We rent surveying instruments to building and road contractors, and our present units come back worn and knocked about.
We need a robotic total station: a motorised surveying instrument on a levelling base, which one person can run by radio.

1. Volume is 500 a year. It is a premium product: accuracy and easy repair matter more than first cost.
2. It stands on our tripods (5/8"-11 screw, tightened by hand to about 5 N m) and levels on a head that slopes 5° in any direction.
3. It lifts off its levelling base. Our prism carriers fit the same base: three studs, 11 mm across and 12 mm long, on a 60 mm circle, with the sight axis 196 mm above the seat.
4. Both axes turn under power without end, at 100°/s or more. It must sight the zenith with its handle on.
5. Angles good to 1″, distances to a prism at 3,000 m, 25× magnification or more, focus from 2 m.
6. One 10.8 V battery lasts 6.5 hours at a mean draw of 10.8 W, and is changed without tools.
7. IP65, −20 to +50 °C.
8. With base, battery and antenna it fits a case space of 240 × 230 × 470 mm and weighs at most 8.5 kg.
9. It survives 3 g jolts, carried by its handle or in its case, and a 50 N tug on an outside lead.
10. It has two six-pin HR10 sockets for 12 V and data. Our controllers clip to a dock face 122 mm wide and 59.5 mm long, leaning back 22°, with two five-way contacts 60 mm apart.
11. Our workshop can replace covers, handle and knobs without disturbing the sight line.

The maker is an instrument firm with machining, sheet work, printing, electronics and optical assembly, and with suppliers for castings, mouldings, rubber, springs, heat treatment and finishing.

## Design

**What one second of arc asks for**

On a code disc read at a radius of about 25 mm, 1″ is 25 × 4.85×10⁻⁶ = 0.12 µm. No bearing runs that true, so each disc is read at two opposite places, which cancels its eccentricity. Play in either axis is ruled out, so every bearing is preloaded.

My mass budget is 6.55 kg: 5.5 for the instrument, 0.7 for the levelling base and 0.35 for the battery. The pieces add up to an estimated 7.3 kg, so I use that for loads. At 3 g the handle lifts 7.3 × 9.81 × 3 = 215 N.

**Layout: two axes that never stop**

| Choice | Taken | Alternative | Why it loses |
|---|---|---|---|
| Telescope support | two uprights, bearings 101 mm apart | one arm, bearings about 30 mm apart | 1 µm of play tilts the axis 2″ with two uprights, 7″ with one arm |
| Drive | ring motor on the axis | worm wheel of 30 mm radius | 0.01 mm of backlash is 69″ for the servo to hunt in, and it wears |
| Leads across the axes | slip rings | coiled cable | it limits the turns and fatigues |
| Main structure | sand casting | milled block | a 133 × 126 × 233 mm block weighs 10.5 kg, most of it chips |

The grip stands 38 mm toward the eyepiece. Its near edge is then 22.5 mm from the vertical axis, and the 39 mm beam passes it by 3 mm at the zenith. The telescope, 69.4 mm wide, has 1.8 mm on each side in the 73 mm gap.

**Drives and what they must move**

Both axes use the same ironless motor. Its winding stands in a 3 mm gap with 0.5 mm free on each side. With an estimated 0.45 T and 720 ampere-conductors, torque is 0.45 × 0.012 × 720 × 0.0385 = 0.15 N m.

| Axis | Need | Available |
|---|---|---|
| Azimuth | inertia about 0.03 kg m²: 2 rad/s in about 0.2 s takes 0.3 N m; seal, bearing and slip-ring friction comes on top, not worked out yet | 0.15 N m rated, 0.3 peak, 115°/s |
| Elevation | 0.016 N m for each mm that a 1.6 kg telescope is out of balance | the same |
| Focus | about 2 N of friction and weight | 10 N |

A steel weight below the eyepiece balances the objective. There are no brakes: the servo holds position.

In azimuth a 6005 bearing below carries the weight and a 6804 above steadies it. A 3 g set-down puts about 170 N on the 6005, on top of 40 N of preload, against some 6.5 kN static. A wave spring preloads the pair, and both outer rings are bonded in the hub under that preload. In elevation the drive side locates the axis with a threaded ring; the other side floats on a spring and is then bonded.

**A levelling base that cannot shift**

Three M8 × 0.75 screws stand on a 60 mm radius and move 5 mm each way. Their hardened balls sit in three V-grooves that point at the middle, so plates that grow at different rates keep their centre. In the worst direction, along two screws 104 mm apart, 10 mm of difference gives 5.5°.

Half a turn of a knob moves a crank by 6 mm at about 34 mm radius. This swings the lock ring behind the stud heads, and a spring clamps them with 100 N. Clamp and weight give about 160 N × 0.15 × 0.03 m = 0.7 N m of friction, more than the motor's 0.3 N m peak.

**One barrel carries the sight line**

Objective, beam splitter, focusing slide, distance meter, erecting prism and reticle all mount on one aluminium barrel. It is collimated on the bench, then dowelled into the telescope. Covers and handle carry no optics. Objective and focusing lens give f 260, and 260 / 8.7 = 30×. The focusing slide is pressed onto two edges by a 4 N ball plunger, so it has no play in either face.

A sealed oil cell on the fixed spindle shows residual tilt. The reader's board hangs midway between lamp and sensor, so its growth with heat cancels.

**Pieces, materials and processes at 500 a year**

| Pieces | Material | Process | What it asks of the shape |
|---|---|---|---|
| Frame, telescope body | aluminium A356 | sand cast, stress relieved, milled | draft, cored rooms, pads to mill |
| Foot and upper plates, handle legs, optics bench | aluminium 6061-T6 | milled | few set-ups |
| Base, hub, bearing seats, barrel | aluminium 6061-T6 | turned, then milled or drilled | related seats in one chucking where possible |
| Spindle, stub shafts, studs, tripod insert | stainless 303 | turned | thread reliefs |
| Foot screws and seats | stainless 420 | turned, hardened | simple shapes |
| Bushes, focus slide, nuts, optical cells | brass C360 | turned | fine threads |
| Magnet holders | steel 11SMnPb30 | turned, nickelled | magnetic return path |
| Side covers, door, dock, aiming and focus knobs, handle shells, telescope caps | PC-ABS | injection moulded | draft, even walls |
| Hinge, latches, socket block, bezels | PA12 | nylon powder printed | no draft |
| Grip, trigger key, keypad | EPDM | pressed | one parting |
| Spring plate; lock ring; socket plate; gaskets | stainless 301; stainless 304; aluminium 5052-H32; foam | laser cut | flat outlines |

Bearings, motors, slip rings, lenses, distance module, battery, radio and connectors are bought.

**Handle and sockets in rough hands**

Each handle leg takes 107 N. The grip is 79 mm forward of the M5 bolt, and the foot heels about 10 mm behind it, so the bolt pulls 107 × 89 / 10 = 950 N, or 67 MPa on 14.2 mm²; even A2-50 bolts yield only at 210. The grip bar sees about 5 MPa, and 6061-T6 yields at about 275.

A straight 50 N tug on a socket bends its 2 mm plate to about 44 MPa, where 5052-H32 yields at about 195. A sideways one gives about 5 MPa for each mm of the plug's lever.

**Water, power and leads**

O-rings seal the round joints. Foam, 1.2 mm thick, is held at 0.8 mm under covers and dock by moulded spigots. Lip seals close the turning axes.

The battery holds 10.8 V × 6.5 Ah = 70.2 Wh, which is 6.5 h at 10.8 W. Outside power and data cross the azimuth axis on a flat eight-circuit slip ring. The telescope's lead passes through a hollow stub shaft. Leads to both side covers have a loop, so a cover comes off by 100 mm before it is unplugged.

**Order of assembly and service**

1. Build the levelling base by itself.
2. Stack hub, bearings and azimuth drive on the spindle. Tighten the ring nut before the magnet holder's screws go in, because their heads would stop the spanner. Screw on the base from below.
3. Fit tilt reader and plummet to the frame, and bolt it to the hub.
4. Collimate the barrel, fit it to the telescope, hang this between the uprights and insert stub shafts, seats and bearings.
5. Add the elevation drive, boards and leads, then dock, rear panel, covers and handle.
6. Leak test, and calibrate in both faces.

Each side cover hooks in at its front edge and takes four screws; the handle shell above it comes off first. The aiming and focus knobs pull off. The base comes off downward to reach the azimuth slip ring, and the bearings stay in place.

**Check against the brief**

| Need | Verdict |
|---|---|
| 500 a year; cost | processes suit the volume; not costed |
| Tripod thread, 5° slope | met: 5.5° at worst; 5 N m shears each of three M3 foot bolts with 5 / (3 × 0.019) = 88 N, or 17 MPa of A2-50's 120 |
| Studs, 196 mm axis height | sizes met: 11 × 12 mm, 60 mm circle, 196 mm; the lock ring needs a 7 mm neck on the carriers' studs too, which the buyer must confirm |
| Endless turning, 100°/s, zenith | endless by slip rings; rated 115°/s, but not shown until friction is worked out, and above 0.15 N m it needs a stronger motor; 3 mm past the grip, at the zenith by laser and tracker only, as the eyepiece then faces the frame: open until the buyer agrees to that or an angled eyepiece is added |
| 1″; 3,000 m | to be tested |
| 25×, focus from 2 m | met by design: 30×, 1.5 m |
| 6.5 h; battery change | met by capacity with a new, warm battery, missed with a cold or ageing one; mean draw to be tested; latch and door need no tools |
| IP65, −20 to +50 °C | to be tested |
| Case space | met: 213 × 203 × 422 mm with every adjustment fully out |
| 8.5 kg | met at an estimated 7.3 kg, though over my own budget |
| 3 g, 50 N tug | handle bolts and grip bar hold in calculation, the socket plate in a straight tug; for a sideways one the plug's lever must be worked in, and the plate thickened if it yields; the whole is to be tested |
| Sockets, controller dock | sockets and dock sizes met: two HR10A-7R-6S, 122 × 59.5 mm at 22°, contacts 60 mm apart; the controllers' clip to be tested |
| Workshop repair | met for side covers, aiming and focus knobs; a new handle ties both uprights together, so its effect on the tilt axis is to be tested; the plummet knob is glued over its stop screw, and needs a fixing that comes undone |

Weak spots that I accept:
- Splitter and focus parts shade an estimated 9 % of the aperture.
- Without power both axes swing freely.
- The circular bubble is bonded and has no adjusting screws, so a disturbed one must be reset on the bench.

Two that I don't accept. 1″ of tilt moves the reader's spot 0.11 µm, far less than a pixel, so the result rests on averaging; whether that is enough must be worked out from the sensor's noise, and if it isn't, the reader needs a lens of longer focal length before its sensor. And the run time has no reserve for cold or an ageing battery, so it falls short of 6.5 h at −20 °C. Before release the battery needs more than its present 6.5 Ah, enough for 6.5 h when cold and worn, and the moulded battery cover and door must fit it. The model still has the 6.5 Ah battery and the cover and door made for it.

design.py (build123d, millimetres) builds the pieces and their assembly, and ends with product, the parts list, where each made piece names the folder of its shop programs. Its other words: bodies: what moves as one, the first standing still; joins: how the copies of a body hold; joints: a tree, each at 0 in the pose drawn; stops: copies that meet at the end of a range; couples: gears, screws, belts and cables; followers: pushed along until they touch; springs: their two ends; cables: drawn only; order: each copy with the way it comes from, and how far; show: about six seconds of the product at work; pushed: stays until it is moved on; yearly: how many are made in a year; spec: the ratings, loads, sizes and flows of such a product; drives: what moves each axis; tools: tool points with their payload. Part 1 of 5:

FILE: design.py
"""Robotic total station: tribrach, azimuth drive, alidade, elevation drive and telescope."""

import math
from functools import cache
from typing import NamedTuple

from build123d import *


UP, DOWN = Plane.XY.offset, lambda z: Plane((0, 0, z), (1, 0, 0), (0, 0, -1))
PITCH = {1.6: 0.35, 2: 0.4, 2.5: 0.45, 3: 0.5, 4: 0.7, 5: 0.8, 8: 0.75, 14: 1, 22: 1}
CUT = Mode.SUBTRACT


class Holes(NamedTuple):
    """A pattern of holes; the plane lies on the face, and its z points out of the work."""

    plane: Plane
    points: list
    d: float
    depth: float
    tapped: bool = False
    sink: float = 0

    def places(self, lift=0.0):
        """Where a screw stands in each hole, its head `lift` above the face."""
        return [self.plane.location * Pos(x, y, lift) for x, y in self.points]


def polar(r, angle):
    return r * math.cos(math.radians(angle)), r * math.sin(math.radians(angle))


def around(r, count, start=0):
    return [polar(r, start + 360 * k / count) for k in range(count)]


def grid(xs, ys):
    return [(x, y) for x in xs for y in ys]


def handed(points, hand):
    return [(hand * p[0], *p[1:]) for p in points]


def facing(origin, way, x_dir=(1, 0, 0)):
    return Plane(origin, x_dir, way)


def pivoted(points, about, angle):
    """The points turned about another."""
    return [(about[0] + polar(x - about[0], angle)[0] - polar(y - about[1], angle)[1], about[1] + polar(x - about[0], angle)[1] + polar(y - about[1], angle)[0]) for x, y in points]


def mouth(r, z, depth=None):
    """The lead-in of a bore of radius r that opens upward at z."""
    depth = depth or LEAD_IN
    return [(r + depth * math.tan(math.radians(LEAD_IN_ANGLE)), z), (r, z - depth)]


def ring_groove(r, z):
    """The groove in a spigot for a bore of radius r; it squeezes a 1.5 O-ring by 23 %."""
    return [(r - 0.02, z - 1), (r - 1.15, z - 1), (r - 1.15, z + 1), (r - 0.02, z + 1)]


# ---------------------------------------------------------------- main sizes
SEAT = 46  # tripod head to the tribrach's seat
AXIS = SEAT + 196  # height of the elevation axis
TRIBRACH_TURN = -103  # bearing of the first foot screw
DRAFT, PIN_DRAFT, WALL = 1, 0.6, 2.5  # mouldings
LEAD_IN, LEAD_IN_ANGLE = 1.2, 30  # at the mouth of a bore that an O-ring enters

# ---------------------------------------------------------------- tribrach
FOOT_R, FOOT_SIDE, FOOT_CORNER, FOOT_ARC, FOOT_T = 60, 58, 74, 125, 12
FOOT_SCREWS, LEVEL_TRAVEL = around(FOOT_R, 3), 5
FOOT_POCKET = (26, 48, 7)  # inner and outer radius, depth
SPRING_T, INSERT_BOSS = 0.8, 24
SPRING_NECK, SPRING_ENTRY, SPRING_TURN = 6.8, 10.4, 9  # bayonet slots; at full tilt a neck moves 1.3 outward in its own
TRIPOD_THREAD, TRIPOD_PITCH = 15.875, 25.4 / 11  # 5/8"-11 UNC, ISO 12858-2
INSERT_Z = FOOT_T + SPRING_T
INSERT = [(TRIPOD_THREAD / 2, 1), (11.95, 1, 0.5), (11.95, INSERT_Z), (31, INSERT_Z), (31, INSERT_Z + 3, 2), (TRIPOD_THREAD / 2, INSERT_Z + 3)]
INSERT_TAPS = Holes(UP(INSERT_Z + 3), around(19, 3), 3, 4.2, True)
FOOT_BOLTS = Holes(UP(FOOT_T), INSERT_TAPS.points, 3.4, FOOT_T + 1)
FOOT_BOLT_SEAT, EDGE = 5.8, 1
FOOT_BOLT_HEADS = Holes(DOWN(0), [(x, -y) for x, y in INSERT_TAPS.points], 6.5, FOOT_BOLT_SEAT)
BALL_R, BALL_Z, BALL_NECK = 3.5, 8.7, 2  # a foot screw's hardened ball: radius, height of its centre, radius of its neck
VEE_D, VEE_Z = 12, (2, 7)  # hardened seats, whose 90 degree grooves point at the middle
VEE_ROOT = BALL_Z - BALL_R * math.sqrt(2)
FOOT_SOCKETS = Holes(UP(FOOT_T), FOOT_SCREWS, VEE_D + 0.1, FOOT_T - VEE_Z[0])
TAB_TAPS = Holes(UP(FOOT_T), [at for angle in (0, 120, 240) for at in pivoted([(53, -20.5), (53, 20.5)], (0, 0), angle)], 3, 6.5, True)
WHEEL_D, WHEEL_Z, WHEEL_H, WHEEL_SLEEVE = 36, 17, 10, (18, 12)
WHEEL_BORE = Holes(DOWN(0), [(0, 0)], 8.9, WHEEL_H)
SCREW_TOP = 49.5
SPRING_LIFT = FOOT_T + 0.15  # the cups lift the spring plate between its screws, which holds each ball down with 55 N at any tilt
# A ball swivels in its cup, whose flat back slides under the spring plate; a gap lets the cup on over the neck
CUP_R, CUP_BORE, CUP_CONE, CUP_GAP, CUP_Z = 5, 2.5, 30, 2 * BALL_NECK + 0.2, 9.8
CUP_APEX, CUP_SLOPE = BALL_Z + BALL_R / math.sin(math.radians(CUP_CONE)), math.tan(math.radians(CUP_CONE))
FOOT_CUP = [((CUP_APEX - CUP_Z) * CUP_SLOPE, CUP_Z), (CUP_R, CUP_Z, 0.3), (CUP_R, SPRING_LIFT, 0.2), (CUP_BORE, SPRING_LIFT), (CUP_BORE, CUP_APEX - CUP_BORE / CUP_SLOPE)]
FOOT_SCREW = [(0, BALL_Z), (BALL_NECK, BALL_Z), (BALL_NECK, 15.5), (5.5, 15.5), (5.5, WHEEL_Z), (4.5, WHEEL_Z), (4.5, 26.5, 0.5),
              (3.4, 26.5), (3.4, 28.5), (4, 28.5), (4, SCREW_TOP, 0.6), (0, SCREW_TOP)]
STOP_TAP = Holes(UP(SCREW_TOP), [(0, 0)], 4, 8.5, True)
PLATE_Z0, PLATE_Z1, PLATE_R, LOBE_R, DISH_R = 36, 55, 50, 12.5, 42
BUSH_Z, BUSH_NOSE, BUSH_TOP, BUSH_D = SCREW_TOP - LEVEL_TRAVEL, WHEEL_Z + WHEEL_H + LEVEL_TRAVEL, 52, 13
BUSH = [(4, BUSH_NOSE), (7, BUSH_NOSE, 0.5), (7, BUSH_Z), (6.53, BUSH_Z), (6.53, BUSH_TOP, 0.5), (5, BUSH_TOP), (5, BUSH_Z), (4, BUSH_Z)]
TAKE_UP = Holes(Plane.YZ.offset(7), [(0, BUSH_NOSE + 3)], 3, 4.5, True)  # a nylon-tipped screw takes the play out of the thread
SCREW_CAP = [(5, BUSH_TOP), (6.53, BUSH_TOP, 0.4), (6.53, 62.5, -1.5), (0, 62.5), (0, 60), (5, 60)]
BUSH_SEATS = Holes(UP(PLATE_Z1), FOOT_SCREWS, BUSH_D, 12)
SLEEVE_ROOM = 19
BUBBLE_AT, BUBBLE_D, BUBBLE_DEPTH = polar(56, 214), 17, 8
STUD_R, STUD_D, STUD_NECK = 30, 11, 7
STUDS = around(STUD_R, 3)
RING_Z, RING_T, RING_R, RING_BOSS, RING_TURN = 39, 3, 38, 18, 9  # lock ring
RING_FLOAT, STUD_RAMP = 0.3, 0.9  # the greased ring climbs the last 0.3 of a cone on each stud's head; the other 0.6 is its lead-in
RING_ROOM = (RING_BOSS, RING_R + 1, RING_Z + RING_T + STUD_RAMP - RING_FLOAT)
CLAMP_ROOM = (RING_BOSS, 23.2, RING_Z + RING_T + 1.5)  # its wave spring draws the studs down with 100 N
STUD_HOLES = Holes(UP(SEAT), STUDS, 11.2, 6)
PLUMB_HOLE = 18
LOCK_TAPS = Holes(DOWN(RING_Z - RING_FLOAT), around(13.5, 3), 3, 8.2, True)
LOCK_COVER_T = 2
SOCKET_TURN, LOCK_TURN, LOCK_Z, LOCK_SWING = 60, 300, 34, 180
KEY_W = 22  # the socket block's key, and its notch in the rim
LOCK = Rot(0, 0, LOCK_TURN) * Pos(0, 0, LOCK_Z) * Plane.YZ.location  # z along the lock shaft
LOCK_BLOCK = (39.5, 49.5, 14, 5)  # from and to along the shaft, half width, half height
LOCK_BORE, LOCK_LEAD_ANGLE, LOCK_LEAD_R = 6.2, 20, 0.4  # the O-ring enters from the crank's side, by a lead-in with rounded edges (ISO 3601-2)
LOCK_BOLTS = [(44.5, -10), (44.5, 10)]
LOCK_BLOCK_TAPS = Holes(DOWN(LOCK_Z + LOCK_BLOCK[3]).rotated((0, 0, LOCK_TURN)), LOCK_BOLTS, 3, 4.9, True)
CRANK_D, CRANK_THROW, CRANK_Z = 3.6, 3, (32, 36.8)  # at dead centre both locked and open
FORK_SWING = RING_TURN + 1  # the play of shaft, fork and ring takes the extra degree
FORK, FORK_Z, FORK_SLOT, FORK_FLOOR = (18, 2 * (RING_Z - LOCK_Z)), (26.5, 36), CRANK_D + 0.6, CRANK_D / 2 + 0.6
FORK_AT = Rot(0, 0, FORK_SWING / 2) * LOCK
FORK_TAPS = Holes(facing((0, FORK[1] / 2, 31.5), (0, 1, 0)), [(-6, 0), (6, 0)], 3, 6, True)
FORK_BOLTS = Holes(UP(RING_T), [tuple((FORK_AT * at).position)[:2] for at in FORK_TAPS.places()], 3.4, RING_T + 1, sink=6.8)
LOCK_SHAFT = [(0, CRANK_Z[0]), (4.85, CRANK_Z[0]), (4.85, 39.3), (2.97, 39.3), (2.97, 43), (2.1, 43), (2.1, 44.6), (2.97, 44.6), (2.97, 60, 0.4), (0, 60)]
LOCK_KNOB = (30, 12, 52.5, 64)  # long, high, from and to along the shaft
LOCK_PIN_Z, LOCK_TAB = 57, (9, 3)  # the knob's stop tab: reach, width

# ---------------------------------------------------------------- direct drive, the same on both axes; z from the sensor board's underside
BOARD_T, FILM_T = 1.6, 1
SENSOR_R0, SENSOR_R1 = 19.4, 48
WINDING = (37.5, 39.5, 20)  # radii, top
MAGNETS, POLES = (40, 43, 8, 20), 20
WEB_Z, WEB_TOP, HOLDER_R, RETURN_R = 21.5, 24, 45, (35, 37)
HOLDER = [(13.55, WEB_Z), (RETURN_R[0], WEB_Z), (RETURN_R[0], MAGNETS[2], 0.3), (HOLDER_R, MAGNETS[2], 0.3), (HOLDER_R, WEB_TOP, 0.6), (13.55, WEB_TOP, 0.3)]
HOLDER_GAP = (RETURN_R[1], MAGNETS[1] + 0.05, WEB_Z - 0.5)
HOLDER_BOLTS = Holes(UP(WEB_TOP), around(17.3, 4, 45), 3.4, 3)
DISC_Z, DISC_T, DISC_R = 5.5, 1.5, 29
NECK_R, BEARING_Z, NECK_TOP, SPRING_H = 19, 9, 16, 1.5
DISC_RELIEF = (11.8, 19.6, NECK_TOP + 0.6)
DISC_HUB = [(10.01, NECK_TOP), (DISC_RELIEF[1], NECK_TOP), (DISC_RELIEF[1], 4.2), (24, 4.2), (24, DISC_Z), (21.5, DISC_Z),
            (21.5, WEB_Z, 0.4), (13.5, WEB_Z), (13.5, WEB_TOP, 0.3), (10.01, WEB_TOP, 0.3)]
HOLDER_TAPS = Holes(UP(WEB_Z), HOLDER_BOLTS.points, 3, 6, True)
KEYWAY, KEY_Z = (2.05, 11.6), 19
NUT_H, SHAFT_END = 4, 28.5
RING_NUT = [(10, 0), (13.5, 0, 0.3), (13.5, NUT_H, 0.3), (10, NUT_H)]  # M20 x 1
NUT_FLATS, NUT_RIM = 24, 1.9
SENSOR_TAPS = Holes(UP(-FILM_T), around(23, 4, 45), 2.5, 4.1, True)
BRIDGE_FEET, BRIDGE_H = [polar(32, -11), polar(32, 11)], 10
BRIDGE_TAPS = Holes(UP(-FILM_T), BRIDGE_FEET + handed(BRIDGE_FEET, -1), 2, 4, True)
LEAD_AT = (0, 31.5)  # where the slip ring's lead meets the azimuth board
SLIP_FIT = 0.01  # on the radius of a seat that a bearing's outer ring slides into

# ---------------------------------------------------------------- azimuth axis; z from the tribrach seat
AZ_DRIVE = 34.5
BASE_R, BASE_FLOOR, BASE_TOP, LOW_BEARING = 41, 12, 29.5, 13
PANCAKE, PANCAKE_FIT, PANCAKE_GAP = (27.5, 35.5, 20), 0.05, 0.15  # slip ring: radii and parting; play on the radius of its two pilots; half the gap between its discs
TRACK_PILOT, BRUSH_PILOT = PANCAKE[1] + PANCAKE_FIT, PANCAKE[0] - PANCAKE_FIT
BASE_SEAL = (40, 43, 3)  # the lip seal between base and hub: inner and outer radius, width
SPINDLE_R, SPINDLE_Z, SPINDLE_SEAL_Z = 15, 6, 8.8  # the spindle's foot stands in the base, which so comes off downward when the slip ring is changed
BASE = [(6.5, 1), (SPINDLE_R, 1), (SPINDLE_R, 0, 0.4), (BASE_R, 0, 1), (BASE_R, 23, 0.4), (BASE_SEAL[0], 23), (BASE_SEAL[0], BASE_TOP, 0.8), (38, BASE_TOP, 0.3), (38, 13.8),
        (TRACK_PILOT, 13.8, 0.4), (TRACK_PILOT, BASE_FLOOR), *mouth(SPINDLE_R, BASE_FLOOR), (SPINDLE_R, SPINDLE_Z), (6.5, SPINDLE_Z)]
SPINDLE_TAPS = Holes(DOWN(SPINDLE_Z), around(10.5, 4, 45), 3, 6, True)
SPINDLE_BOLTS = Holes(DOWN(1), SPINDLE_TAPS.points, 3.4, SPINDLE_Z - 0.5, sink=6.8)
TRACK_TAPS = Holes(DOWN(BASE_FLOOR), around(sum(PANCAKE[:2]) / 2, 2, 30), 2.5, 5.5, True)
TRACK_BOLTS, TRACK_HEADS = Holes(DOWN(0), TRACK_TAPS.points, 2.7, BASE_FLOOR + 0.5), Holes(DOWN(0), TRACK_TAPS.points, 5, 6.5)
STUD_TAPS = Holes(DOWN(0), STUDS, 5, 8, True)
SOCKET_FACE = Plane(Rot(0, 0, SOCKET_TURN) * Plane.YZ.offset(BASE_R).location)
SOCKET_TAPS = Holes(SOCKET_FACE, [(-6, 6), (6, 6)], 3, 7, True)
SOCKET_WAYS = Holes(SOCKET_FACE, [(-6, 16), (6, 16)], 4, 4.5)
SOCKET_LEAD, GROMMET_SEATS = 1.5, SOCKET_WAYS._replace(d=6.5, depth=1.2)  # the block squeezes each grommet's flange into its seat
SOCKET_SLOPE, SOCKET_PITCH, SOCKET_THREAD, SOCKET_FLAT = 35, 17, (8, 0.5), 3.5  # Hirose HR10A-7R
SOCKET_PLATE, SOCKET_ROOM, SOCKET_PLATE_SCREWS = (42, 19, 2), (29, 12.2), [(-17.5, 0), (17.5, 0)]  # wide, high and thick; the opening behind it


def shaft_end(z, shoulder):
    """Bearing seat, thread relief and M20 x 1 thread of a shaft whose drive stands at z."""
    return [(11.8, shoulder, 0.3), (10, shoulder), (10, z + WEB_TOP - 2), (9.2, z + WEB_TOP - 2), (9.2, z + WEB_TOP), (10, z + WEB_TOP), (10, z + SHAFT_END, 0.7)]


SHAFT_BORE, CELL_THREAD, CELL_SPIGOT = 6, (14, 1), 4
SPINDLE_TOP = AZ_DRIVE + SHAFT_END
SPINDLE = [(SHAFT_BORE, SPINDLE_Z, 0.5), (SPINDLE_R - 0.02, SPINDLE_Z, 0.4), *ring_groove(SPINDLE_R, SPINDLE_SEAL_Z), (SPINDLE_R - 0.02, LOW_BEARING, 0.3), (12.505, LOW_BEARING),
           (12.505, 26, 0.5), (11.8, 26), *shaft_end(AZ_DRIVE, AZ_DRIVE + BEARING_Z),
           (CELL_THREAD[0] / 2, SPINDLE_TOP), (CELL_THREAD[0] / 2, SPINDLE_TOP - 5.5), (6.5, SPINDLE_TOP - 5.5), (6.5, SPINDLE_TOP - 7.2), (SHAFT_BORE, SPINDLE_TOP - 7.2)]
STUD_PLAY = 0.4  # of the lock ring's sheet in the stud's neck
STUD_SHOULDER = RING_Z + RING_T + STUD_PLAY - SEAT
STUD = [(0, -12), (5.5, -12, 1.2), (5.5, RING_Z - SEAT - STUD_RAMP), (4, RING_Z - SEAT), (3.5, RING_Z - SEAT), (3.5, STUD_SHOULDER), (5.5, STUD_SHOULDER), (5.5, 0),
        (1.9, 0), (1.9, 1.6), (2.5, 1.6), (2.5, 6.5, 0.5), (0, 6.5)]
STUD_FLATS, STUD_FLATS_TOP = 9, -8.5
HUB_R, HUB_Z0, HUB_Z1, SKIRT_Z = 59, 27.5, AZ_DRIVE - FILM_T, 21
HUB_SEAL = (57, HUB_Z1 - 1.15)  # rebate of the O-ring that the frame presses
HUB_RIM = [(HUB_R - 0.03, HUB_Z0, 0.4), (HUB_R - 0.03, HUB_SEAL[1], 0.4), HUB_SEAL, (HUB_SEAL[0], HUB_Z1)]
HUB = [(23.5 + SLIP_FIT, 13.5, 0.4), (26.5, 13.5, 0.3), (26.5, SKIRT_Z - 1), (BRUSH_PILOT, SKIRT_Z), (45, SKIRT_Z, 1), (45, HUB_Z0), *HUB_RIM, (NECK_R, HUB_Z1),
       (NECK_R, AZ_DRIVE + NECK_TOP, 0.5), (16 + SLIP_FIT, AZ_DRIVE + NECK_TOP, 0.4), (16 + SLIP_FIT, AZ_DRIVE + BEARING_Z - SPRING_H), (13.5, AZ_DRIVE + BEARING_Z - SPRING_H),
       (13.5, 26), (20.5, 26), (20.5, 25), (23.5 + SLIP_FIT, 25)]
HUB_CHAMBER, HUB_GROOVE = (BRUSH_PILOT, BASE_SEAL[1], HUB_Z0), (36.4, 41.5, BASE_TOP + 0.5)
HUB_PCR, HUB_TURN = 53.5, 90
HUB_BOLTS = Holes(DOWN(HUB_Z0), around(HUB_PCR, 6), 4.5, 6.5, sink=9)
HUB_WAY = Holes(UP(HUB_Z1), [LEAD_AT], 6, 6.5)
BRUSH_TAPS = Holes(DOWN(HUB_Z0), pivoted(TRACK_TAPS.points, (0, 0), 30), 2.5, 7, True)
BRUSH_HEADS = Holes(DOWN(PANCAKE[2] + PANCAKE_GAP), BRUSH_TAPS.points, 5, 2.8)

# ---------------------------------------------------------------- alidade; origin where the axes cross
DEPTH, BOTTOM, WAIST, SHOULDER = 63, -168, -60, 65.5
TOP_FRONT, TOP_REAR = (-57, 59), (55, 63.5)
FRAME_X, GASKET_T, GAP, FLOOR, FRAME_WALL = 66.5, 0.8, 36.5, -102, 5
SEAM, GASKET_SHEET = FRAME_X + GASKET_T, 1.2
TRAY_X, NOTCH_X, NOTCH_TOP, NOTCH_DEPTH = GAP + FRAME_WALL, 46.5, -82, 9
HUB_SEAT, RING_TOP, MOTOR_HOLE = SEAT + HUB_Z1 - AXIS, -155.5, 49
RIGHT, LEFT = Plane.YZ.offset(SEAM), facing((-SEAM, 0, 0), (-1, 0, 0), (0, -1, 0))
FRONT, REAR = Plane.XZ.offset(DEPTH), facing((0, DEPTH, 0), (0, 1, 0), (-1, 0, 0))
SEAT_X, SEAT_BORE, SEAT_PAD, POST_X = 42, 22, 37, 48
COVER_SCREWS, LUG_L, SPIGOT_D = [(-43, 43), (45, 32), (47, -90), (-13, -154)], 9, 5.9
LUG_WALLS = [(-1, 0), (1, 0), (1, 0), (0, -1)]  # the way from each screw to the wall that carries it
# Between its screws, four hooks hold each cover's front edge down; they slide under ledges that a disc cutter leaves in the frame's front wall
COVER_HOOKS = [(1 - DEPTH, -12), *grid([-DEPTH], (-58, -104, -150))]
HOOK_SHANK, HOOK_NOSE, HOOK_LEDGE, HOOK_H, HOOK_T, HOOK_SLIDE = (5.8, 11), 2.6, 3, 4, 1.9, 3.5  # shank and nose from that edge
HOOK_POCKET = (16, 5, 2.3)  # across, wide, and the wall that it leaves
BOARD_POSTS, RADIO_POSTS = grid((-33, 33), (-71, -98)), [(32, 31), (2, 49)]
HANDLE_Z, HANDLE_BOLT, HANDLE_DOWEL = 62.5, (49, 41), (58, 33)
PAD_X = FRAME_X - 2.5  # the handle's pad ends here, so that the gasket's land runs all round
DOCK_SCREWS, PANEL_SCREWS = grid((-50, 50), (-121, -150)), grid((-49, 49), (-113, -150))
DISPLAY_X, PLUMMET_AT = 16, (-28, -121)
REAR_WINDOW = (53, 43, -133.5)  # wide, high, middle
LEAD_NOTCH = (56, 30)  # ways out of the azimuth motor, one into each upright: reach, width
TILT_Z, TILT_PAD = -111, (13.5, 22.5, 11)  # the tilt board's back; the two pads that carry its block: from and to, half width
TILT_SEAT = TILT_Z - BOARD_T


def side(hand, x):
    """The plane across the elevation axis at x on the right (1) or left (-1), looking outward."""
    return (RIGHT if hand > 0 else LEFT).offset(x - SEAM)


SEAT_BOLTS = around(29, 4, 45)
SIDE_TAPS = {hand: [Holes(side(hand, FRAME_X), handed(COVER_SCREWS, hand), 3, LUG_L + 1.2, True), Holes(side(hand, SEAT_X), SEAT_BOLTS, 3, 7, True),
                    Holes(side(hand, POST_X), BOARD_POSTS + (RADIO_POSTS if hand < 0 else []), 3, 5.5, True)] for hand in (1, -1)}
HUB_TAPS = Holes(DOWN(HUB_SEAT), around(HUB_PCR, 6, HUB_TURN), 4, 8.6, True)
TILT_TAPS = Holes(DOWN(TILT_SEAT), grid((-18, 18), (-7, 7)), 3, 6.2, True)
TILT_PINS = Holes(TILT_TAPS.plane, [(x, 0) for x, _ in TILT_TAPS.points[::2]], 2, 5)
HANDLE_TAPS = Holes(UP(HANDLE_Z), [HANDLE_BOLT, *handed([HANDLE_BOLT], -1)], 5, 12.4, True)
HANDLE_PINS = Holes(UP(HANDLE_Z), [HANDLE_DOWEL, *handed([HANDLE_DOWEL], -1)], 3, 5)
DOCK_TAPS, PANEL_TAPS = Holes(FRONT, DOCK_SCREWS, 3, 6.5, True), Holes(REAR, PANEL_SCREWS, 3, 6.5, True)
DOCK_WAY = Holes(FRONT, [(0, -137)], 12, 6)
PLUMMET_TAP = Holes(REAR, [PLUMMET_AT], 14, 7.2, True)
VENT = Holes(REAR, [(PLUMMET_AT[0], -145)], 3, FRAME_WALL + 1)  # under a membrane, behind the rear panel
DOCK_PAD = (123, 59)  # the milled face under the dock's gasket: wide, high

# ---------------------------------------------------------------- elevation axis; z outward along it
EL_DRIVE, STUB_Z, STUB_T, IDLE_BEARING = 47, 33, 3.5, 43
DRIVE_BEARING, BEARING_W, BEARING_THREAD = EL_DRIVE + 4, 7, (33, 0.75)  # a threaded ring holds the locating bearing against its shoulder
SLIP_RELIEF, SLIP_H = 0.6, 6  # the brushes stand clear of the idle bearing's outer ring
SLIP_Z = IDLE_BEARING + BEARING_W + SLIP_RELIEF
LIP_SEAL, LIP_Z = (12, 15, 3), 37.2  # inner and outer radius, width
STUB_BOLTS = Holes(UP(STUB_Z + STUB_T), around(16.4, 4, 45), 3.4, 4, sink=6.8)
STUB_ROOT = [(SHAFT_BORE, 30, 0.5), (9.98, 30, 0.4), (9.98, STUB_Z), (20, STUB_Z), (20, STUB_Z + STUB_T, 0.3), (LIP_SEAL[0], STUB_Z + STUB_T), (LIP_SEAL[0], 41), (11.8, 42)]
IDLE_END = SLIP_Z + SLIP_H + NUT_H
DRIVE_STUB = [*STUB_ROOT, *shaft_end(EL_DRIVE, DRIVE_BEARING), (SHAFT_BORE, EL_DRIVE + SHAFT_END, 0.3)]
IDLE_STUB = [*STUB_ROOT, *shaft_end(IDLE_END - SHAFT_END, IDLE_BEARING), (SHAFT_BORE, IDLE_END, 0.3)]
SEAT_TOP = EL_DRIVE - FILM_T
SEAT_SEAL_Z = 39.2
SEAT_ROOT = [(13.5, LIP_Z + LIP_SEAL[2]), (LIP_SEAL[1], LIP_Z + LIP_SEAL[2]), (LIP_SEAL[1], LIP_Z, 0.3), (20.5, LIP_Z), (20.5, 35),
             (SEAT_BORE - 0.02, 35, 0.4), *ring_groove(SEAT_BORE, SEAT_SEAL_Z), (SEAT_BORE - 0.02, SEAT_X), (36, SEAT_X, 0.4), (36, SEAT_TOP, 0.4)]
BEARING_FACE, DRIVE_NECK = DRIVE_BEARING + BEARING_W, EL_DRIVE + NECK_TOP
DRIVE_RELIEF = (BEARING_FACE - 0.3, BEARING_FACE + 1.3)
DRIVE_SEAT = [*SEAT_ROOT, (NECK_R, SEAT_TOP), (NECK_R, DRIVE_NECK, 0.5), (BEARING_THREAD[0] / 2, DRIVE_NECK), (BEARING_THREAD[0] / 2, DRIVE_RELIEF[1]), (16.7, DRIVE_RELIEF[1]),
              (16.7, DRIVE_RELIEF[0]), (16.125, DRIVE_RELIEF[0]), (15.99, DRIVE_RELIEF[0] - 0.5), (15.99, DRIVE_BEARING), (13.5, DRIVE_BEARING)]
BEARING_RING = [(14.3, BEARING_FACE), (BEARING_THREAD[0] / 2, BEARING_FACE, 0.5), (BEARING_THREAD[0] / 2, DRIVE_NECK - 0.5, 0.5), (14.3, DRIVE_NECK - 0.5)]
BEARING_SPACER = [(10.02, BEARING_FACE), (11.8, BEARING_FACE, 0.2), (11.8, DRIVE_NECK, 0.2), (10.02, DRIVE_NECK)]
IDLE_SEAT = [*SEAT_ROOT, (24, SEAT_TOP), (24, SLIP_Z, 0.4), (16 + SLIP_FIT, SLIP_Z, 0.4), (16 + SLIP_FIT, IDLE_BEARING - SPRING_H), (13.5, IDLE_BEARING - SPRING_H)]
SEAT_HOLES = Holes(UP(SEAT_TOP), SEAT_BOLTS, 3.4, 4.5, sink=6.8)
DRIVE_SEAT_TAPS = [SENSOR_TAPS._replace(plane=UP(SEAT_TOP), depth=5), BRIDGE_TAPS._replace(plane=UP(SEAT_TOP), depth=5)]
SLIP_TAPS = Holes(UP(SLIP_Z), around(20, 2), 2.5, 5, True)
LEAD_SLOT = (3, SLIP_Z + 3)  # open to the idle stub's end, for the drum's lead: width, middle of its round end


def key_seat(z):
    return Holes(Plane.YZ.offset(10), [(0, z + KEY_Z)], 1.98, 4.5)


# ---------------------------------------------------------------- side covers; x toward the objective, y up, z outward from the seam
COVER_H, COVER_TAPER, COVER_EDGE, RAISED = 24, 11, 5.5, 5
BUMPER_T, TRIM_W, TRIM_PROUD, SCREW_SEATS = 2.6, 5, 0.6, (23, 23, 23, 21.1)
CHIN_Y, CHIN_ANGLE = -139, 9  # below here the face leans in
FIELD = [(-80, -140), (33, -140, 11), (33, -40, 300), (30, 80), (-80, 80)]  # what the bumper leaves bare
PANEL = [(-51, 30, 8), (26, 30, 8), (29, -136, 8), (-33, -136, 8), (-36, -36, 6), (-53.5, -31, 8)]
KNOBS = {"focus": (-29, 3), "elevation": (-2, -44), "azimuth": (-2, -100)}
AIM_KNOB, FOCUS_KNOB = (37, 12), (28, 9.5)  # across, high
KNOB_Z, WELL_DEPTH, KNOB_BOARD_Z, SHAFT_TIP = COVER_H + RAISED, 0.6, 14, 7.3
TRIGGER = [(-47, -75, 1.5), (-40.5, -72.5, 1.5), (-40.5, -101, 1.5), (-47, -98.5, 1.5)]
TRIGGER_AT, KEY_FLANGE, KEY_WEB, SWITCH_H, KEY_PLAY = (-43.7, -87), 1.2, 0.6, 2.5, 0.2
KNOB_BOARD, KNOB_POSTS = [(-50, 15, 3), (13, 15, 3), (13, -114, 3), (-50, -114, 3)], [(-43, -62), (-43, -109), (6, 6)]
HEIGHT_MARK, GATE_Y, LABEL = -158, -90, (50, 17, 2, (-3, 41.5))
BAY_AT, BAY_W, BAY_H, BAY_FLOOR, BAY_MOUTH = (11.5, -67), 78.5, 140, -3.7, 28
ANTENNA_Z, BOSS_TOP, BOSS_OUT, BOSS_R = 29.2, 54, 37.5, 85
PANEL_SEAL = 0.8  # what a bush's nut leaves of its 1 mm O-ring
# The antenna's RP-SMA jack seats its flange hard on a flat pad, with the O-ring in a groove, and a D-hole keeps it from turning
JACK_THREAD, JACK_FLAT, JACK_FLANGE, JACK_GROOVE, JACK_ENDS = (6.35, 0.706), 2.75, (10, 2), (3.3, 4.65, 0.75), (-8, -5.8, 6.7)
JACK_SEAT, JACK_WALL = facing((0, BOSS_TOP + 0.3, ANTENNA_Z), (0, 1, 0)), 3.1
HINGE_Y, HINGE_Z, DOOR_OPEN = -63, 22.5, 26
DOOR_W, DOOR_Y0, DOOR_Y1, DOOR_RIM, DOOR_T = BAY_W - 1, -68.6, 69.6, 22, 2.2
DOOR_PINS = [Holes(Plane((s * DOOR_W / 2, HINGE_Y, HINGE_Z), (0, 1, 0), (s, 0, 0)), [(0, 0)], 3.1, 4) for s in (1, -1)]
HINGE_PINS = [holes._replace(depth=12.2) for holes in DOOR_PINS]
HINGE_SCREWS, GUIDE_SCREWS = [(-16, -55.5), (16, -55.5)], [(-15, 56), (15, 56)]
BATTERY, BATTERY_Y, BATTERY_Z = (71, 114, 21), -48, 18.7  # six 18650 cells in their case; its foot and its outer face
BATTERY_KEY = (32.5, 3)  # a rebate along one edge lets the pack in one way only: from x, deep
CHEEK_T, CHEEK_TOP, CHEEK_Z = 2.8, 30, -2  # the cheeks end where fingers grip the pack
DOOR_TAB = (26, HINGE_Y - 3.3)  # stops that swing against the hinge block, 22 from the pins: from x, inner face
CONTACT_AT, CONTACT_SEAL_T = (0, 44), 2
LATCH_BODY, LATCH_Z, LATCH_PLAY, LATCH_TRAVEL = (16, 42, 67.2), BATTERY_Z + 0.3, 0.15, 3.5  # wide, from and to; its guide's underside
LATCH_BUTTON, LATCH_TIP, LATCH_RAMP, CATCH_Z = (13, 6.5), 72, 25, 21
LATCH_SPRING = {"wire": 0.3, "outer": 4, "active_coils": 10, "free_length": 20, "fitted_length": 12}
LATCH_SPRING_AT = (0, LATCH_BODY[1] - 4, 23.7)

# ---------------------------------------------------------------- handle, in the side covers' coordinates
HANDLE = [(25, 52), (56.5, 52), (47, 92, 30), (-6, 145, 30), (-53.5, 146, 5), (-53.5, 117, 4), (-15, 117, 12), (25, 81, 12)]
HANDLE_ROWS = [(-15.3, 0, 0, 0), (-12, 0.05, 0.15, 0), (-8, 0.15, 0.35, 0), (-3, 0.3, 0.7, 0), (3, 0.5, 1.5, 0.2),  # z, inset, nose, lean
               (10.5, 1.1, 4, 1), (16, 2, 7.5, 2.5), (19.5, 3.2, 11, 3.5), (21.3, 5.2, 14.5, 4)]
STRIP_T = 1.3
HANDLE_TRIM = [(30.2, 55), (35, 55), (35, 85.5, 20), (-11, 127, 18), (-60, 124.5), (-60, 119.7), (-13, 122.3, 13), (30.2, 83.3, 15)]
LEG_X, TOE_X, TOE_H, SLEEVE_Y = 56, 39, 3, -12
SHOULDER_Y, HEEL = SLEEVE_Y + 0.5, (3, SEAM - PAD_X + 0.5)  # the heel clears the frame's rim and the gasket
GRIP_L, GRIP_W, GRIP_H, GRIP_AT, BAR = 103.4, 31, 29, (-38, 131.5), (22, 18)
GRIP_SCREWS = [(GRIP_AT[0] - 5.5, GRIP_AT[1]), (GRIP_AT[0] + 5.5, GRIP_AT[1])]
SHELL_SCREW, SHELL_SEAT, SLEEVE_SCREW, SLEEVE_T = (29, 96), 15, (-22, 60), 2.7
ARM_Z, BOLT_SEAT = 119.7, HANDLE_Z + 4

# ---------------------------------------------------------------- dock and rear panel; y up, z outward from the frame
DOCK_W, DOCK_TOP, DOCK_LEAN, DOCK_L, DOCK_T = 122, -106, 22, 59.5, 2.2
SLOPE = Plane((0, DOCK_TOP, 5), (1, 0, 0), (0, *reversed(polar(1, DOCK_LEAN))))  # y runs up the slope
LID_W, LID_SKIRT, LID_STEP = 127, 4.5, -30  # the cover's side skirts begin at the step
LIP_ROOT, LIP_END = DOCK_TOP - 6, -2  # the dock's top wall, and the end of the lip that the cover hooks over
HOOK_X, HOOK, HOOK_PLAY = 58.5, (4, 2.3), 0.3
DOCK_BOARD, DOCK_BOARD_Z, DOCK_POSTS, DOCK_CONTACTS = (86, 28, -143), 10.5, [(-12, -150), (12, -150)], [(-30, -145), (30, -145)]
USB_Y, USB = -138, (12.4, 7)  # the socket is wide and high
PANEL_W, PANEL_H, PANEL_Y, PANEL_T, PANEL_SEAT = 112, 58, -134, 6.5, 4.8
LCD, LCD_Y, LCD_BEVEL, KEY_Y, KEY_PITCH = (42, 26), -126.5, (5, 2.5, 1), -147.5, 14  # the bevel is wide at the sides, wide above and below, and deep
PANE = (43, 27, 1)  # cover glass, bonded behind the opening
SEAL_W, SEAL_T = 2, 6
DISPLAY_BOARD, DISPLAY_POSTS, DISPLAY_Z = (51, 41, -133.5), [(DISPLAY_X - 21.5, -143), (DISPLAY_X + 21.5, -143)], -1
# The reticle's cell, the same in the plummet and the telescope, floats in its seat between adjusting screws
CELL_D, CELL_L, CELL_SEAT, RETICLE = 9, 6, 10, (7.5, 1.5)
RETICLE_CELL = [(3, 0), (CELL_D / 2, 0, 0.3), (CELL_D / 2, CELL_L, 0.3), (RETICLE[0] / 2 + 0.05, CELL_L), (RETICLE[0] / 2 + 0.05, CELL_L - RETICLE[1]), (3, CELL_L - RETICLE[1])]
# Plummet: an objective f 40 in the fixed sleeve images the ground mark on the reticle, and an eyepiece f 17 gives 2.3 x. Turning the knob focuses the cross;
# pushing or pulling it slides the tube, and focuses the ground from infinity to 0.5 m. As drawn the cross is 41.3 behind the objective, for 1.3 m
PLUMMET_END, PLUMMET_CELL_Z, PLUMMET_THREAD, PLUMMET_TRAVEL, PLUMMET_LENS, PLUMMET_SEAL_Z = -29.3, 9, (12, 0.75), 1.5, (8, 3), 29.3
PLUMMET_R, PLUMMET_MOUTH, PLUMMET_STOP_Z, PLUMMET_STOP_D = 8.5, 32, 25.5, 1.6
PLUMMET_FOCUS, COLLAR_H, DRAW_R, DRAW_FIT, DRAW_END, DRAW_SEAL_Z = (-1.5, 2.5), 5.5, 5, 0.015, -20, -17
PLUMMET_GROOVE = [round(PLUMMET_STOP_Z + hand * (PLUMMET_TRAVEL + PLUMMET_STOP_D / 2), 1) for hand in (-1, 1)]
PLUMMET_SLEEVE = [(4.05, PLUMMET_END), (6, PLUMMET_END, 0.4), (6, -6), (7, -6, 0.7), (7, -2), (6.2, -2), (6.2, 0), (PLUMMET_R, 0), (PLUMMET_R, COLLAR_H, 0.3), *mouth(DRAW_R, COLLAR_H, 0.8),
                  (DRAW_R, DRAW_END - 2), (3.5, DRAW_END - 2), (3.5, PLUMMET_END + PLUMMET_LENS[1]), (4.05, PLUMMET_END + PLUMMET_LENS[1])]
DRAW_SHOULDER, DRAW_SPIGOT = COLLAR_H - PLUMMET_FOCUS[0], DRAW_R - DRAW_FIT
PLUMMET_TUBE = [(3, DRAW_END), (DRAW_SPIGOT, DRAW_END, 0.4), (DRAW_SPIGOT, DRAW_SEAL_Z - 0.65), (4.15, DRAW_SEAL_Z - 0.65), (4.15, DRAW_SEAL_Z + 0.65), (DRAW_SPIGOT, DRAW_SEAL_Z + 0.65),
                (DRAW_SPIGOT, DRAW_SHOULDER), (PLUMMET_R, DRAW_SHOULDER, 0.3), (PLUMMET_R, PLUMMET_MOUTH, 0.4), (6.2, PLUMMET_MOUTH, 0.4),
                (6.2, 24.3), (6, 24.3), (6, 18.2), (5.625, 18.2), (5.625, 16.8), (CELL_SEAT / 2, 16.8), (CELL_SEAT / 2, PLUMMET_CELL_Z), (3, PLUMMET_CELL_Z)]
PLUMMET_ADJUST = [Holes(Plane(Rot(0, 0, angle) * Plane.YZ.offset(PLUMMET_R).location), [(0, PLUMMET_CELL_Z + 4.5)], 3, 5, True) for angle in (90, 210, 330)]
DRAW_STOP = Holes(PLUMMET_ADJUST[0].plane, [(0, COLLAR_H / 2)], PLUMMET_STOP_D, 4.3, True)  # a set screw in the tube's keyway keeps it from turning and from coming out
DRAW_TAKE_UP = Holes(Plane.XZ.offset(PLUMMET_R), DRAW_STOP.points, 3, 4.6, True)  # a nylon-tipped screw takes out the tube's play
DRAW_KEYWAY = (PLUMMET_STOP_D + 0.1, 4, COLLAR_H / 2 - PLUMMET_FOCUS[1] + 0.05, COLLAR_H / 2 - PLUMMET_FOCUS[0] + 0.3)  # wide, floor, and the middles of its ends
PLUMMET_STOP = Holes(PLUMMET_ADJUST[0].plane, [(0, PLUMMET_STOP_Z)], PLUMMET_STOP_D, 3.2, True)  # a set screw in the eyepiece's groove ends its travel both ways
PLUMMET_EYEPIECE = [(4.05, 19.8), (6, 19.8, 0.5), (6, PLUMMET_GROOVE[0]), (5.4, PLUMMET_GROOVE[0]), (5.4, PLUMMET_GROOVE[1]), (6, PLUMMET_GROOVE[1]), (6.15, PLUMMET_GROOVE[1] + 0.3),
                    (6.15, PLUMMET_SEAL_Z - 0.65), (5.3, PLUMMET_SEAL_Z - 0.65), (5.3, PLUMMET_SEAL_Z + 0.65), (6.15, PLUMMET_SEAL_Z + 0.65), (6.15, 35, 0.4), (2.5, 35), (2.5, 33), (4.05, 33)]
PLUMMET_TURN, PLUMMET_PRISM = 360 * PLUMMET_TRAVEL / PLUMMET_THREAD[1], 6

# ---------------------------------------------------------------- tilt reader; z down from its board's back
# A point of light, made parallel by one lens, meets the oil at 45 degrees on the axis; the other lens focuses it on a profile sensor, where 6 minutes move it 0.04.
# The block is screwed and dowelled to the casting. The board hangs on the block alone, midway between lamp and sensor, so that its growth moves both alike and cancels.
OIL_Z, TILT_EYE, TILT_BOARD = 20, 17.4, (23, -22, 29.5)  # the board is wide, and runs from and to
TILT_BLOCK, TILT_BLOCK_X = [(10.6, BOARD_T), (18, 9), (10.5, 16.5)], (-TILT_PAD[1], TILT_PAD[1])
TILT_LENS = (5, 2)
TILT_SEATS = [Holes(facing((0, s * 14.5, OIL_Z - 14.5), (0, s, -1)), [(0, 0)], TILT_LENS[0] + 0.1, 9) for s in (1, -1)]
TILT_BEAMS = [holes._replace(d=4, depth=18) for holes in TILT_SEATS]
TILT_BLOCK_TAPS = Holes(DOWN(BOARD_T), [(-7, 0), (7, 0)], 2.5, 6.4, True)
TILT_BOLTS, TILT_DOWELS = Holes(UP(TILT_BLOCK[-1][1]), TILT_TAPS.points, 3.4, 15.5), Holes(DOWN(BOARD_T), TILT_PINS.points, 2.02, 4.5)
PRISM_SEAT = TILT_Z - PLUMMET_AT[1] - PLUMMET_PRISM / 2

# ---------------------------------------------------------------- telescope; origin where the axes cross, the sight line along +y
TELESCOPE = [(0, 34.7, 73), (25, 34, 72.2), (50, 32.8, 70.6)]  # z, half width, half length
CAP_ROWS = [(38, 33.45, 71.5), (50, 32.8, 70.6), (65, 31.5, 68.4), (82, 29, 64.2)]
CAP_SEAM, TONGUE, CAP_GAP, CAP_TOP, CAP_T, BODY_WALL = 41, (18, 50), 0.8, 78.5, 2, 4.5
CAP_SCREWS, CAP_SEAT, SIGHT_SCREWS = grid((-23, 23), (-56, 56)), 56, [(-6.5, 0), (6.5, 0)]
CAP_WASHER = (1.25, 2.5, 0.5)  # a rubber washer seals each cap screw's well: radii, and its thickness when squeezed from 0.6
SIGHT_Z, CROWN = CAP_TOP + 0.3, 3.7
STUB_PAD = 45
EYE_X, BEZEL, BEZEL_Y, OBJECTIVE_Y, BADGE = -10.5, (58, 47, 7, 8), 71, 71.5, (17, 7, 0.6, (17, 0))
EYE, LENS = facing((EYE_X, 0, 0), (0, -1, 0)), facing((0, 0, 0), (0, 1, 0), (-1, 0, 0))
TRACKER_EYES, TRACKER_SCREWS = [(-9, -38), (9, -38)], [(-19, -31), (19, -31)]
CAP_TAPS = [Holes(plane, CAP_SCREWS, 2.5, 8, True) for plane in (UP(CAP_SEAM), DOWN(-CAP_SEAM))]
STUB_TAPS = [Holes(side(hand, STUB_Z), STUB_BOLTS.points, 3, 7.2, True) for hand in (1, -1)]
STUB_SEATS = [Holes(side(hand, STUB_Z), [(0, 0)], 20, 7) for hand in (1, -1)]
BARREL_TAPS = Holes(LENS.offset(OBJECTIVE_Y), around(25.2, 4, 45), 2, 5.8, True)
BARREL_PIN = Holes(BARREL_TAPS.plane, [(0, 25.2)], 2, 4.5)
EYE_TAP, EYE_SEAL = Holes(EYE.offset(BEZEL_Y), [(0, 0)], 22, 8, True), (11.35, 2)  # the O-ring's seat: radius, depth
WEIGHT, WEIGHT_AT = (30, 35, 8), (0, -31.5)  # balances the objective
WEIGHT_BOLTS = Holes(Plane.XZ.offset(BEZEL_Y), [(-11, -18.5), (11, -18.5)], 4.5, 7, sink=9)
WEIGHT_TAPS = Holes(UP(0), [(x, y - WEIGHT_AT[1]) for x, y in WEIGHT_BOLTS.points], 4, WEIGHT[2] + 1.5, True)
FRONT_PAD = 65.5
TRACKER_HOLES, TRACKER_TAPS = Holes(LENS.offset(OBJECTIVE_Y), TRACKER_EYES, 10, 6), Holes(LENS.offset(OBJECTIVE_Y), TRACKER_SCREWS, 2, 5.5, True)
# Optics: objective f 100 and focusing lens f -50 give f 260, and with the eyepiece 30 x; 8.5 of the lens's travel reach from infinity to 1.5 m.
# The barrel carries all that defines the sight line, from objective to reticle, and is collimated before it goes into the body.
BARREL_R, TUBE_R, TUBE_END, FOCUS_R, BARREL_END, BARREL_SEAL_Y = 23, 16, -32, 11, 87, 68
SADDLE, SADDLE_Y = (33, 29), (6, 40)  # its milled middle: wide and high, from and to
SPLITTER, SPLITTER_Y, SPLITTER_SEAT = 20, 23, (20.1, 23.4, 3.2)  # a cube, bonded against its pocket's floor and rear wall; the pocket is wide, long and round at the corners
BARREL = [(FOCUS_R, TUBE_END, 0.6), (TUBE_R, TUBE_END, 0.5), (TUBE_R, SADDLE_Y[0]), (22.2, SADDLE_Y[0]), (22.2, SADDLE_Y[1]), (18, SADDLE_Y[1]), (18, 54), (BARREL_R - 0.02, 54, 1),
          *ring_groove(BARREL_R, BARREL_SEAL_Y), (BARREL_R - 0.02, OBJECTIVE_Y), (28, OBJECTIVE_Y), (28, BARREL_END, 0.5), (22, BARREL_END), (22, 79.6), (22.3, 79.6), (22.3, 78), (21.05, 78), (21.05, 70),
          (19.6, 70), (11.5, SPLITTER_Y + SPLITTER / 2), (9.5, SPLITTER_Y + SPLITTER / 2), (9.5, 12), (FOCUS_R, 12)]
BARREL_BOLTS = BARREL_TAPS._replace(plane=UP(BARREL_END), d=2.2, depth=BARREL_END - OBJECTIVE_Y + 0.5, tapped=False)
BARREL_HEADS, BARREL_DOWEL = BARREL_BOLTS._replace(d=4, depth=4.5), Holes(DOWN(OBJECTIVE_Y), [(0, -BARREL_PIN.points[0][1])], 2.02, 4.5)
SADDLE_TAPS = [Holes(facing((0, s * SADDLE[1] / 2, SPLITTER_Y), (0, s, 0)), grid((-13.5, 13.5), (-12, 12)), 3, 6.5, True) for s in (1, -1)]  # for the meter and the bench
# The meter swings about a far dowel. One eccentric moves it across and the other along the sight line, 0.3 each way, until its beam lies on the cross;
# then its screws are tightened and the eccentrics locked with varnish
METER_PIN, ECCENTRIC_SEATS = Holes(SADDLE_TAPS[0].plane, [(-5, 41)], 2, 3.5), Holes(SADDLE_TAPS[0].plane, [(-13.2, 0), (13.2, 0)], 3, 6)
ECCENTRIC_D, ECCENTRIC_THROW, ECCENTRIC_H, ECCENTRIC_SLOT = 4.5, 0.3, 4, (1.5, 1.2)

ECCENTRIC = [(0, -5), (1.485, -5, 0.3), (1.485, 0), (ECCENTRIC_D / 2 + ECCENTRIC_THROW + 0.2, 0), (ECCENTRIC_D / 2 + ECCENTRIC_THROW + 0.2, ECCENTRIC_H), (0, ECCENTRIC_H)]
TAIL_TAPS, TAIL_PIN = Holes(DOWN(TUBE_END), around(13.5, 3, 60), 2.5, 5.8, True), Holes(DOWN(TUBE_END), [polar(13.5, 120)], 2, 5.5)
LENS_THREAD, EYEPIECE_THREAD = (44, 0.75), (18, 1)
LENS_RING, RING_SLOT = [(19.5, 79.2), (22, 79.2, 0.5), (22, 84, 0.5), (20.3, 84)], (2, 1)  # the spanner's slots are wide and deep
FOCUS_Y, FOCUS_TRAVEL, FOCUS_DROP, FOCUS_LEAD = -12, 7, 21.5, 0.5
# The greased slide rides on the two edges of its lower flat; a ball plunger in the upper one presses it there with 4 N, eight times its weight.
SLIDE_BORE, SLIDE_FLAT = 12.5, 9.5  # the bore passes the whole cone of light
FOCUS_SLIDE = [(SLIDE_BORE / 2, -10), (FOCUS_R - 0.03, -10, 0.4), (FOCUS_R - 0.03, 16, 0.4), (7.55, 16, 0.2), (7.55, 4.5), (SLIDE_BORE / 2, 4.5)]
PIN_TAP, PLUNGER_SEAT = Holes(Plane.XZ.offset(SLIDE_FLAT), [(0, 0)], 4, 5.8, True), Holes(facing((0, SLIDE_FLAT, 2), (0, 1, 0)), [(0, 0)], 3.98, 5)
# A pin, screwed into the slide, stands out through the barrel's slot. The nut only slips over its end, and so comes away with the bench.
FOCUS_PIN, FOCUS_PIN_THREAD, NUT_R, NUT_TOP = (4, 12), 4, 3.5, SADDLE[1] / 2 + 0.3
NUT_FLOOR = SLIDE_FLAT + FOCUS_PIN[1] - FOCUS_PIN_THREAD + 0.5
FOCUS_NUT = [(0, NUT_FLOOR), (2.03, NUT_FLOOR), (2.03, NUT_TOP, 0.6), (NUT_R, NUT_TOP, 0.3), (NUT_R, FOCUS_DROP + 4, 0.3), (0, FOCUS_DROP + 4)]
NUT_TAP = Holes(Plane.XZ.offset(NUT_R), [(0, FOCUS_DROP)], 3, 2 * NUT_R + 1.2, True)
BENCH_X, BENCH_Z0, BENCH_Z1, BENCH_Y0, BENCH_Y1 = 22, -29, 10, 7, 39  # an angle under and beside the saddle
BENCH_BOLTS = Holes(DOWN(BENCH_Z0), [(x, y - SPLITTER_Y) for x, y in SADDLE_TAPS[1].points], 3.4, 15)
MOTOR_CLAMP = Holes(side(-1, SADDLE[0] / 2), [(-SPLITTER_Y, -FOCUS_DROP)], 3, 11.7, True)
MOTOR_SEAT = Holes(LENS.offset(BENCH_Y1), [(0, -FOCUS_DROP)], 12.1, BENCH_Y1 - BENCH_Y0 + 1)
METER_POSTS, METER_BOARD, SPACER_H = Holes(side(1, BENCH_X), [(16, -23), (30, -23), (30, 6)], 3, 6.5, True), (-44, 48, -45, 58), 2
METER_Z, METER_PLATE, METER_TOP, METER_PORT = SADDLE[1] / 2, 2.5, 47, (37, 34)  # the tracker's port: y, z
PRISM = (24, 14, -57, -35)  # wide, high, from and to along the sight line
MOUNT_X, MOUNT_H, MOUNT_END, CELL_FLOOR = (-8.5, 1.5, 19.5), 18, -64.5, -58.5  # the prism's mount: its side, that of the reticle's housing, and their other side
MOUNT_BOLTS, MOUNT_DOWEL = (holes._replace(plane=DOWN(PRISM[3]), d=d, depth=4, tapped=False) for holes, d in ((TAIL_TAPS, 2.7), (TAIL_PIN, 2.02)))
RETICLE_SEAT = Holes(DOWN(MOUNT_END), [(-EYE_X, 0)], CELL_SEAT, CELL_FLOOR - MOUNT_END)
MOUNT_WINDOWS = [RETICLE_SEAT._replace(d=7, depth=9), Holes(UP(TUBE_END + 2), [(0, 0)], 9, 6)]
RETICLE_ADJUST = [Holes(Plane(Pos(-EYE_X, 0) * Rot(0, 0, angle) * Plane.YZ.offset(MOUNT_H / 2).location), [(0, MOUNT_END + 3)], 3, 5.2, True) for angle in range(0, 360, 90)]
EYE_MOUNT = [(8.5, 65.5), (11, 65.5, 0.7), (11, BEZEL_Y - EYE_SEAL[1]), (10.2, BEZEL_Y - EYE_SEAL[1]), (10.2, BEZEL_Y), (13, BEZEL_Y), (13, 75.7), (16.5, 75.7), (16.5, 81, 0.6), (15, 81), (15, 85, 0.6),
             (10, 85, 0.5), (10, 79.5), (9, 79.5), (9, 71), (8.5, 71)]  # its shoulder seats on the body, clear of the bezel
EYE_SEAL_Z = 82.5  # a greased 1 mm O-ring, squeezed by 11 %
EYE_CELL = [(5.05, 72), (9, 72, 0.7), (9, 76.5), (8.2, 76.5), (8.2, 80.5), (9.95, 80.5), (9.95, EYE_SEAL_Z - 0.65), (9.11, EYE_SEAL_Z - 0.65), (9.11, EYE_SEAL_Z + 0.65), (9.95, EYE_SEAL_Z + 0.65),
            (9.95, 95, 0.4), (3, 95), (3, 93.5), (5.05, 93.5)]
EYE_STOP = Holes(facing((0, -16.5, 78.5), (0, -1, 0)), [(0, 0)], 3, 9, True)  # a set screw in the cell's groove ends its travel
DIOPTRE = (28, 86, 97)  # across, from, to

# ---------------------------------------------------------------- boards in the uprights
MAIN_BOARD = (78, 74, -103)  # wide, high, middle
PLUGS = {  # x, y and bearing of each socket's mouth; no bearing: it stands upright; "back": on the board's underside
    "sensor": {"motor": (*polar(47, -101), -101), "signals": (*polar(47, -79), -79), "outside": (0, 46.8, 90)},
    "servo": {"azimuth motor": (-10, -139, -90), "azimuth signals": (10, -139, -90), "elevation motor": (-12, -67, 90), "elevation signals": (12, -67, 90),
              "main": (-38, -128, 180), "tilt": (-38, -112, 180), "knob": (38, -112, 0)},
    "main": {"battery": (3, -67, 90), "telescope": (-14, -67, 90), "radio": (20, -67, 90), "servo": (38, -113, 0), "dock": (38, -131, 0), "display": (-38, -128, 180), "outside": (0, -139, -90)},
    "knob": {"servo": (12, -104, 0, "back")}, "tilt": {"servo": (0, TILT_BOARD[2] - 0.5, 90)},
    "dock": {"main": (13, DOCK_WAY.points[0][1], 180, "back"), "usb": (-42, -136, 180, "back")}, "display": {"main": (DISPLAY_X, -128, None, "back")},
    "meter": {"main": (-2, 57, 90), "laser": (18, 57, 90), "tracker": (-36, 57, 90), "home": (8, -44, -90), "focus": (-38, -44, -90), "light": (-22, -44, -90)},
}


# ================================================================ sketches and features
def outline(corners):
    """A polygon through (x, y), or (x, y, radius) where the corner is round."""
    with BuildSketch() as sketch:
        Polygon(*[c[:2] for c in corners], align=None)
        for x, y, radius in (c for c in corners if len(c) > 2):
            fillet(sketch.vertices().sort_by_distance((x, y, 0))[0], radius)
    return sketch.sketch


def grown(corners, by):
    """The corners of a counter-clockwise polygon whose sides are moved outward; radii stay."""
    moved = []
    for before, here, after in zip(corners[-1:] + corners, corners, corners[1:] + corners):
        a, b = ((Vector(*q[:2]) - Vector(*p[:2])).normalized().cross(Vector(0, 0, 1)) for p, q in ((before, here), (here, after)))
        point = Vector(*here[:2]) + (a + b) * by / (1 + a.dot(b))
        moved.append((point.X, point.Y, *here[2:]))
    return moved


def oblong(width, height, radius=0.0, at=(0, 0)):
    with BuildSketch() as sketch, Locations(at):
        RectangleRounded(width, height, radius) if radius else Rectangle(width, height)
    return sketch.sketch


def half_section(profile):
    """A turned piece's section through (r, z); a third number chamfers the corner, or rounds it if negative."""
    with BuildSketch() as sketch:
        Polygon(*[p[:2] for p in profile], align=None)
        for r, z, size in (p for p in profile if len(p) > 2):
            corner = sketch.vertices().sort_by_distance((r, z, 0))[0]
            chamfer(corner, size) if size > 0 else fillet(corner, -size)
    return sketch.sketch


def turn(profile, mode=Mode.ADD):
    revolve(Plane.XZ * half_section(profile), Axis.Z, mode=mode)


def prism(sketch, z0, z1, plane=Plane.XY, taper=0.0, mode=Mode.ADD):
    """Extrudes from z0 to z1; with a taper it narrows toward z1."""
    if z1 < z0 and taper:
        plane, sketch, z0, z1 = Plane(plane.origin, plane.x_dir, -plane.z_dir), sketch.mirror(Plane.XZ), -z0, -z1
    for face in (plane.offset(z0) * sketch).faces():
        face = face if face.normal_at().dot(plane.z_dir) > 0 else -face
        extrude(face, z1 - z0, taper=taper, mode=mode)


def block(x0, x1, y0, y1, z0, z1, plane=Plane.XY, mode=Mode.ADD):
    add(plane.location * Solid.make_box(abs(x1 - x0), abs(y1 - y0), abs(z1 - z0), Plane((min(x0, x1), min(y0, y1), min(z0, z1)))), mode=mode)


def posts(points, d, z0, z1, plane=Plane.XY, taper=0.0, mode=Mode.ADD):
    """Round posts or holes, d across at z0; with a taper they narrow toward z1."""
    length, way = abs(z1 - z0), (0, 0, z1 - z0)
    tip = d / 2 - length * math.tan(math.radians(taper))
    bases = [Plane((x, y, z0), (1, 0, 0), way) for x, y in points]
    add([plane.location * (Solid.make_cone(d / 2, tip, length, base) if taper else Solid.make_cylinder(d / 2, length, base)) for base in bases], mode=mode)


def band(r0, r1, z0, z1, mode=Mode.ADD):
    turn([(r0, z0), (r1, z0), (r1, z1), (r0, z1)], mode)


def pilot_depth(holes):
    return holes.depth + 2 * PITCH[holes.d]


def drill(*patterns):
    for holes in patterns:
        posts(holes.points, holes.d, 1, -holes.depth, holes.plane, mode=CUT)
        if holes.tapped:
            posts(holes.points, holes.d - PITCH[holes.d], 0, -pilot_depth(holes), holes.plane, mode=CUT)
        if holes.sink:
            posts(holes.points, holes.sink, 0, (holes.d - holes.sink) / 2, holes.plane, taper=45, mode=CUT)


def turned(profile, *patterns):
    with BuildPart() as part:
        turn(profile)
        drill(*patterns)
    return part.part


def ring(r0, r1, z0, z1):
    return turned([(r0, z0), (r1, z0), (r1, z1), (r0, z1)])


def plate(sketch, thickness):
    with BuildPart() as part:
        prism(sketch, 0, thickness)
    return part.part


def pierced(sketch, *holes):
    """The sketch less round holes, given as (points, diameter)."""
    with BuildSketch() as result:
        add(sketch)
        for points, d in holes:
            with Locations(*points):
                Circle(d / 2, mode=CUT)
    return result.sketch
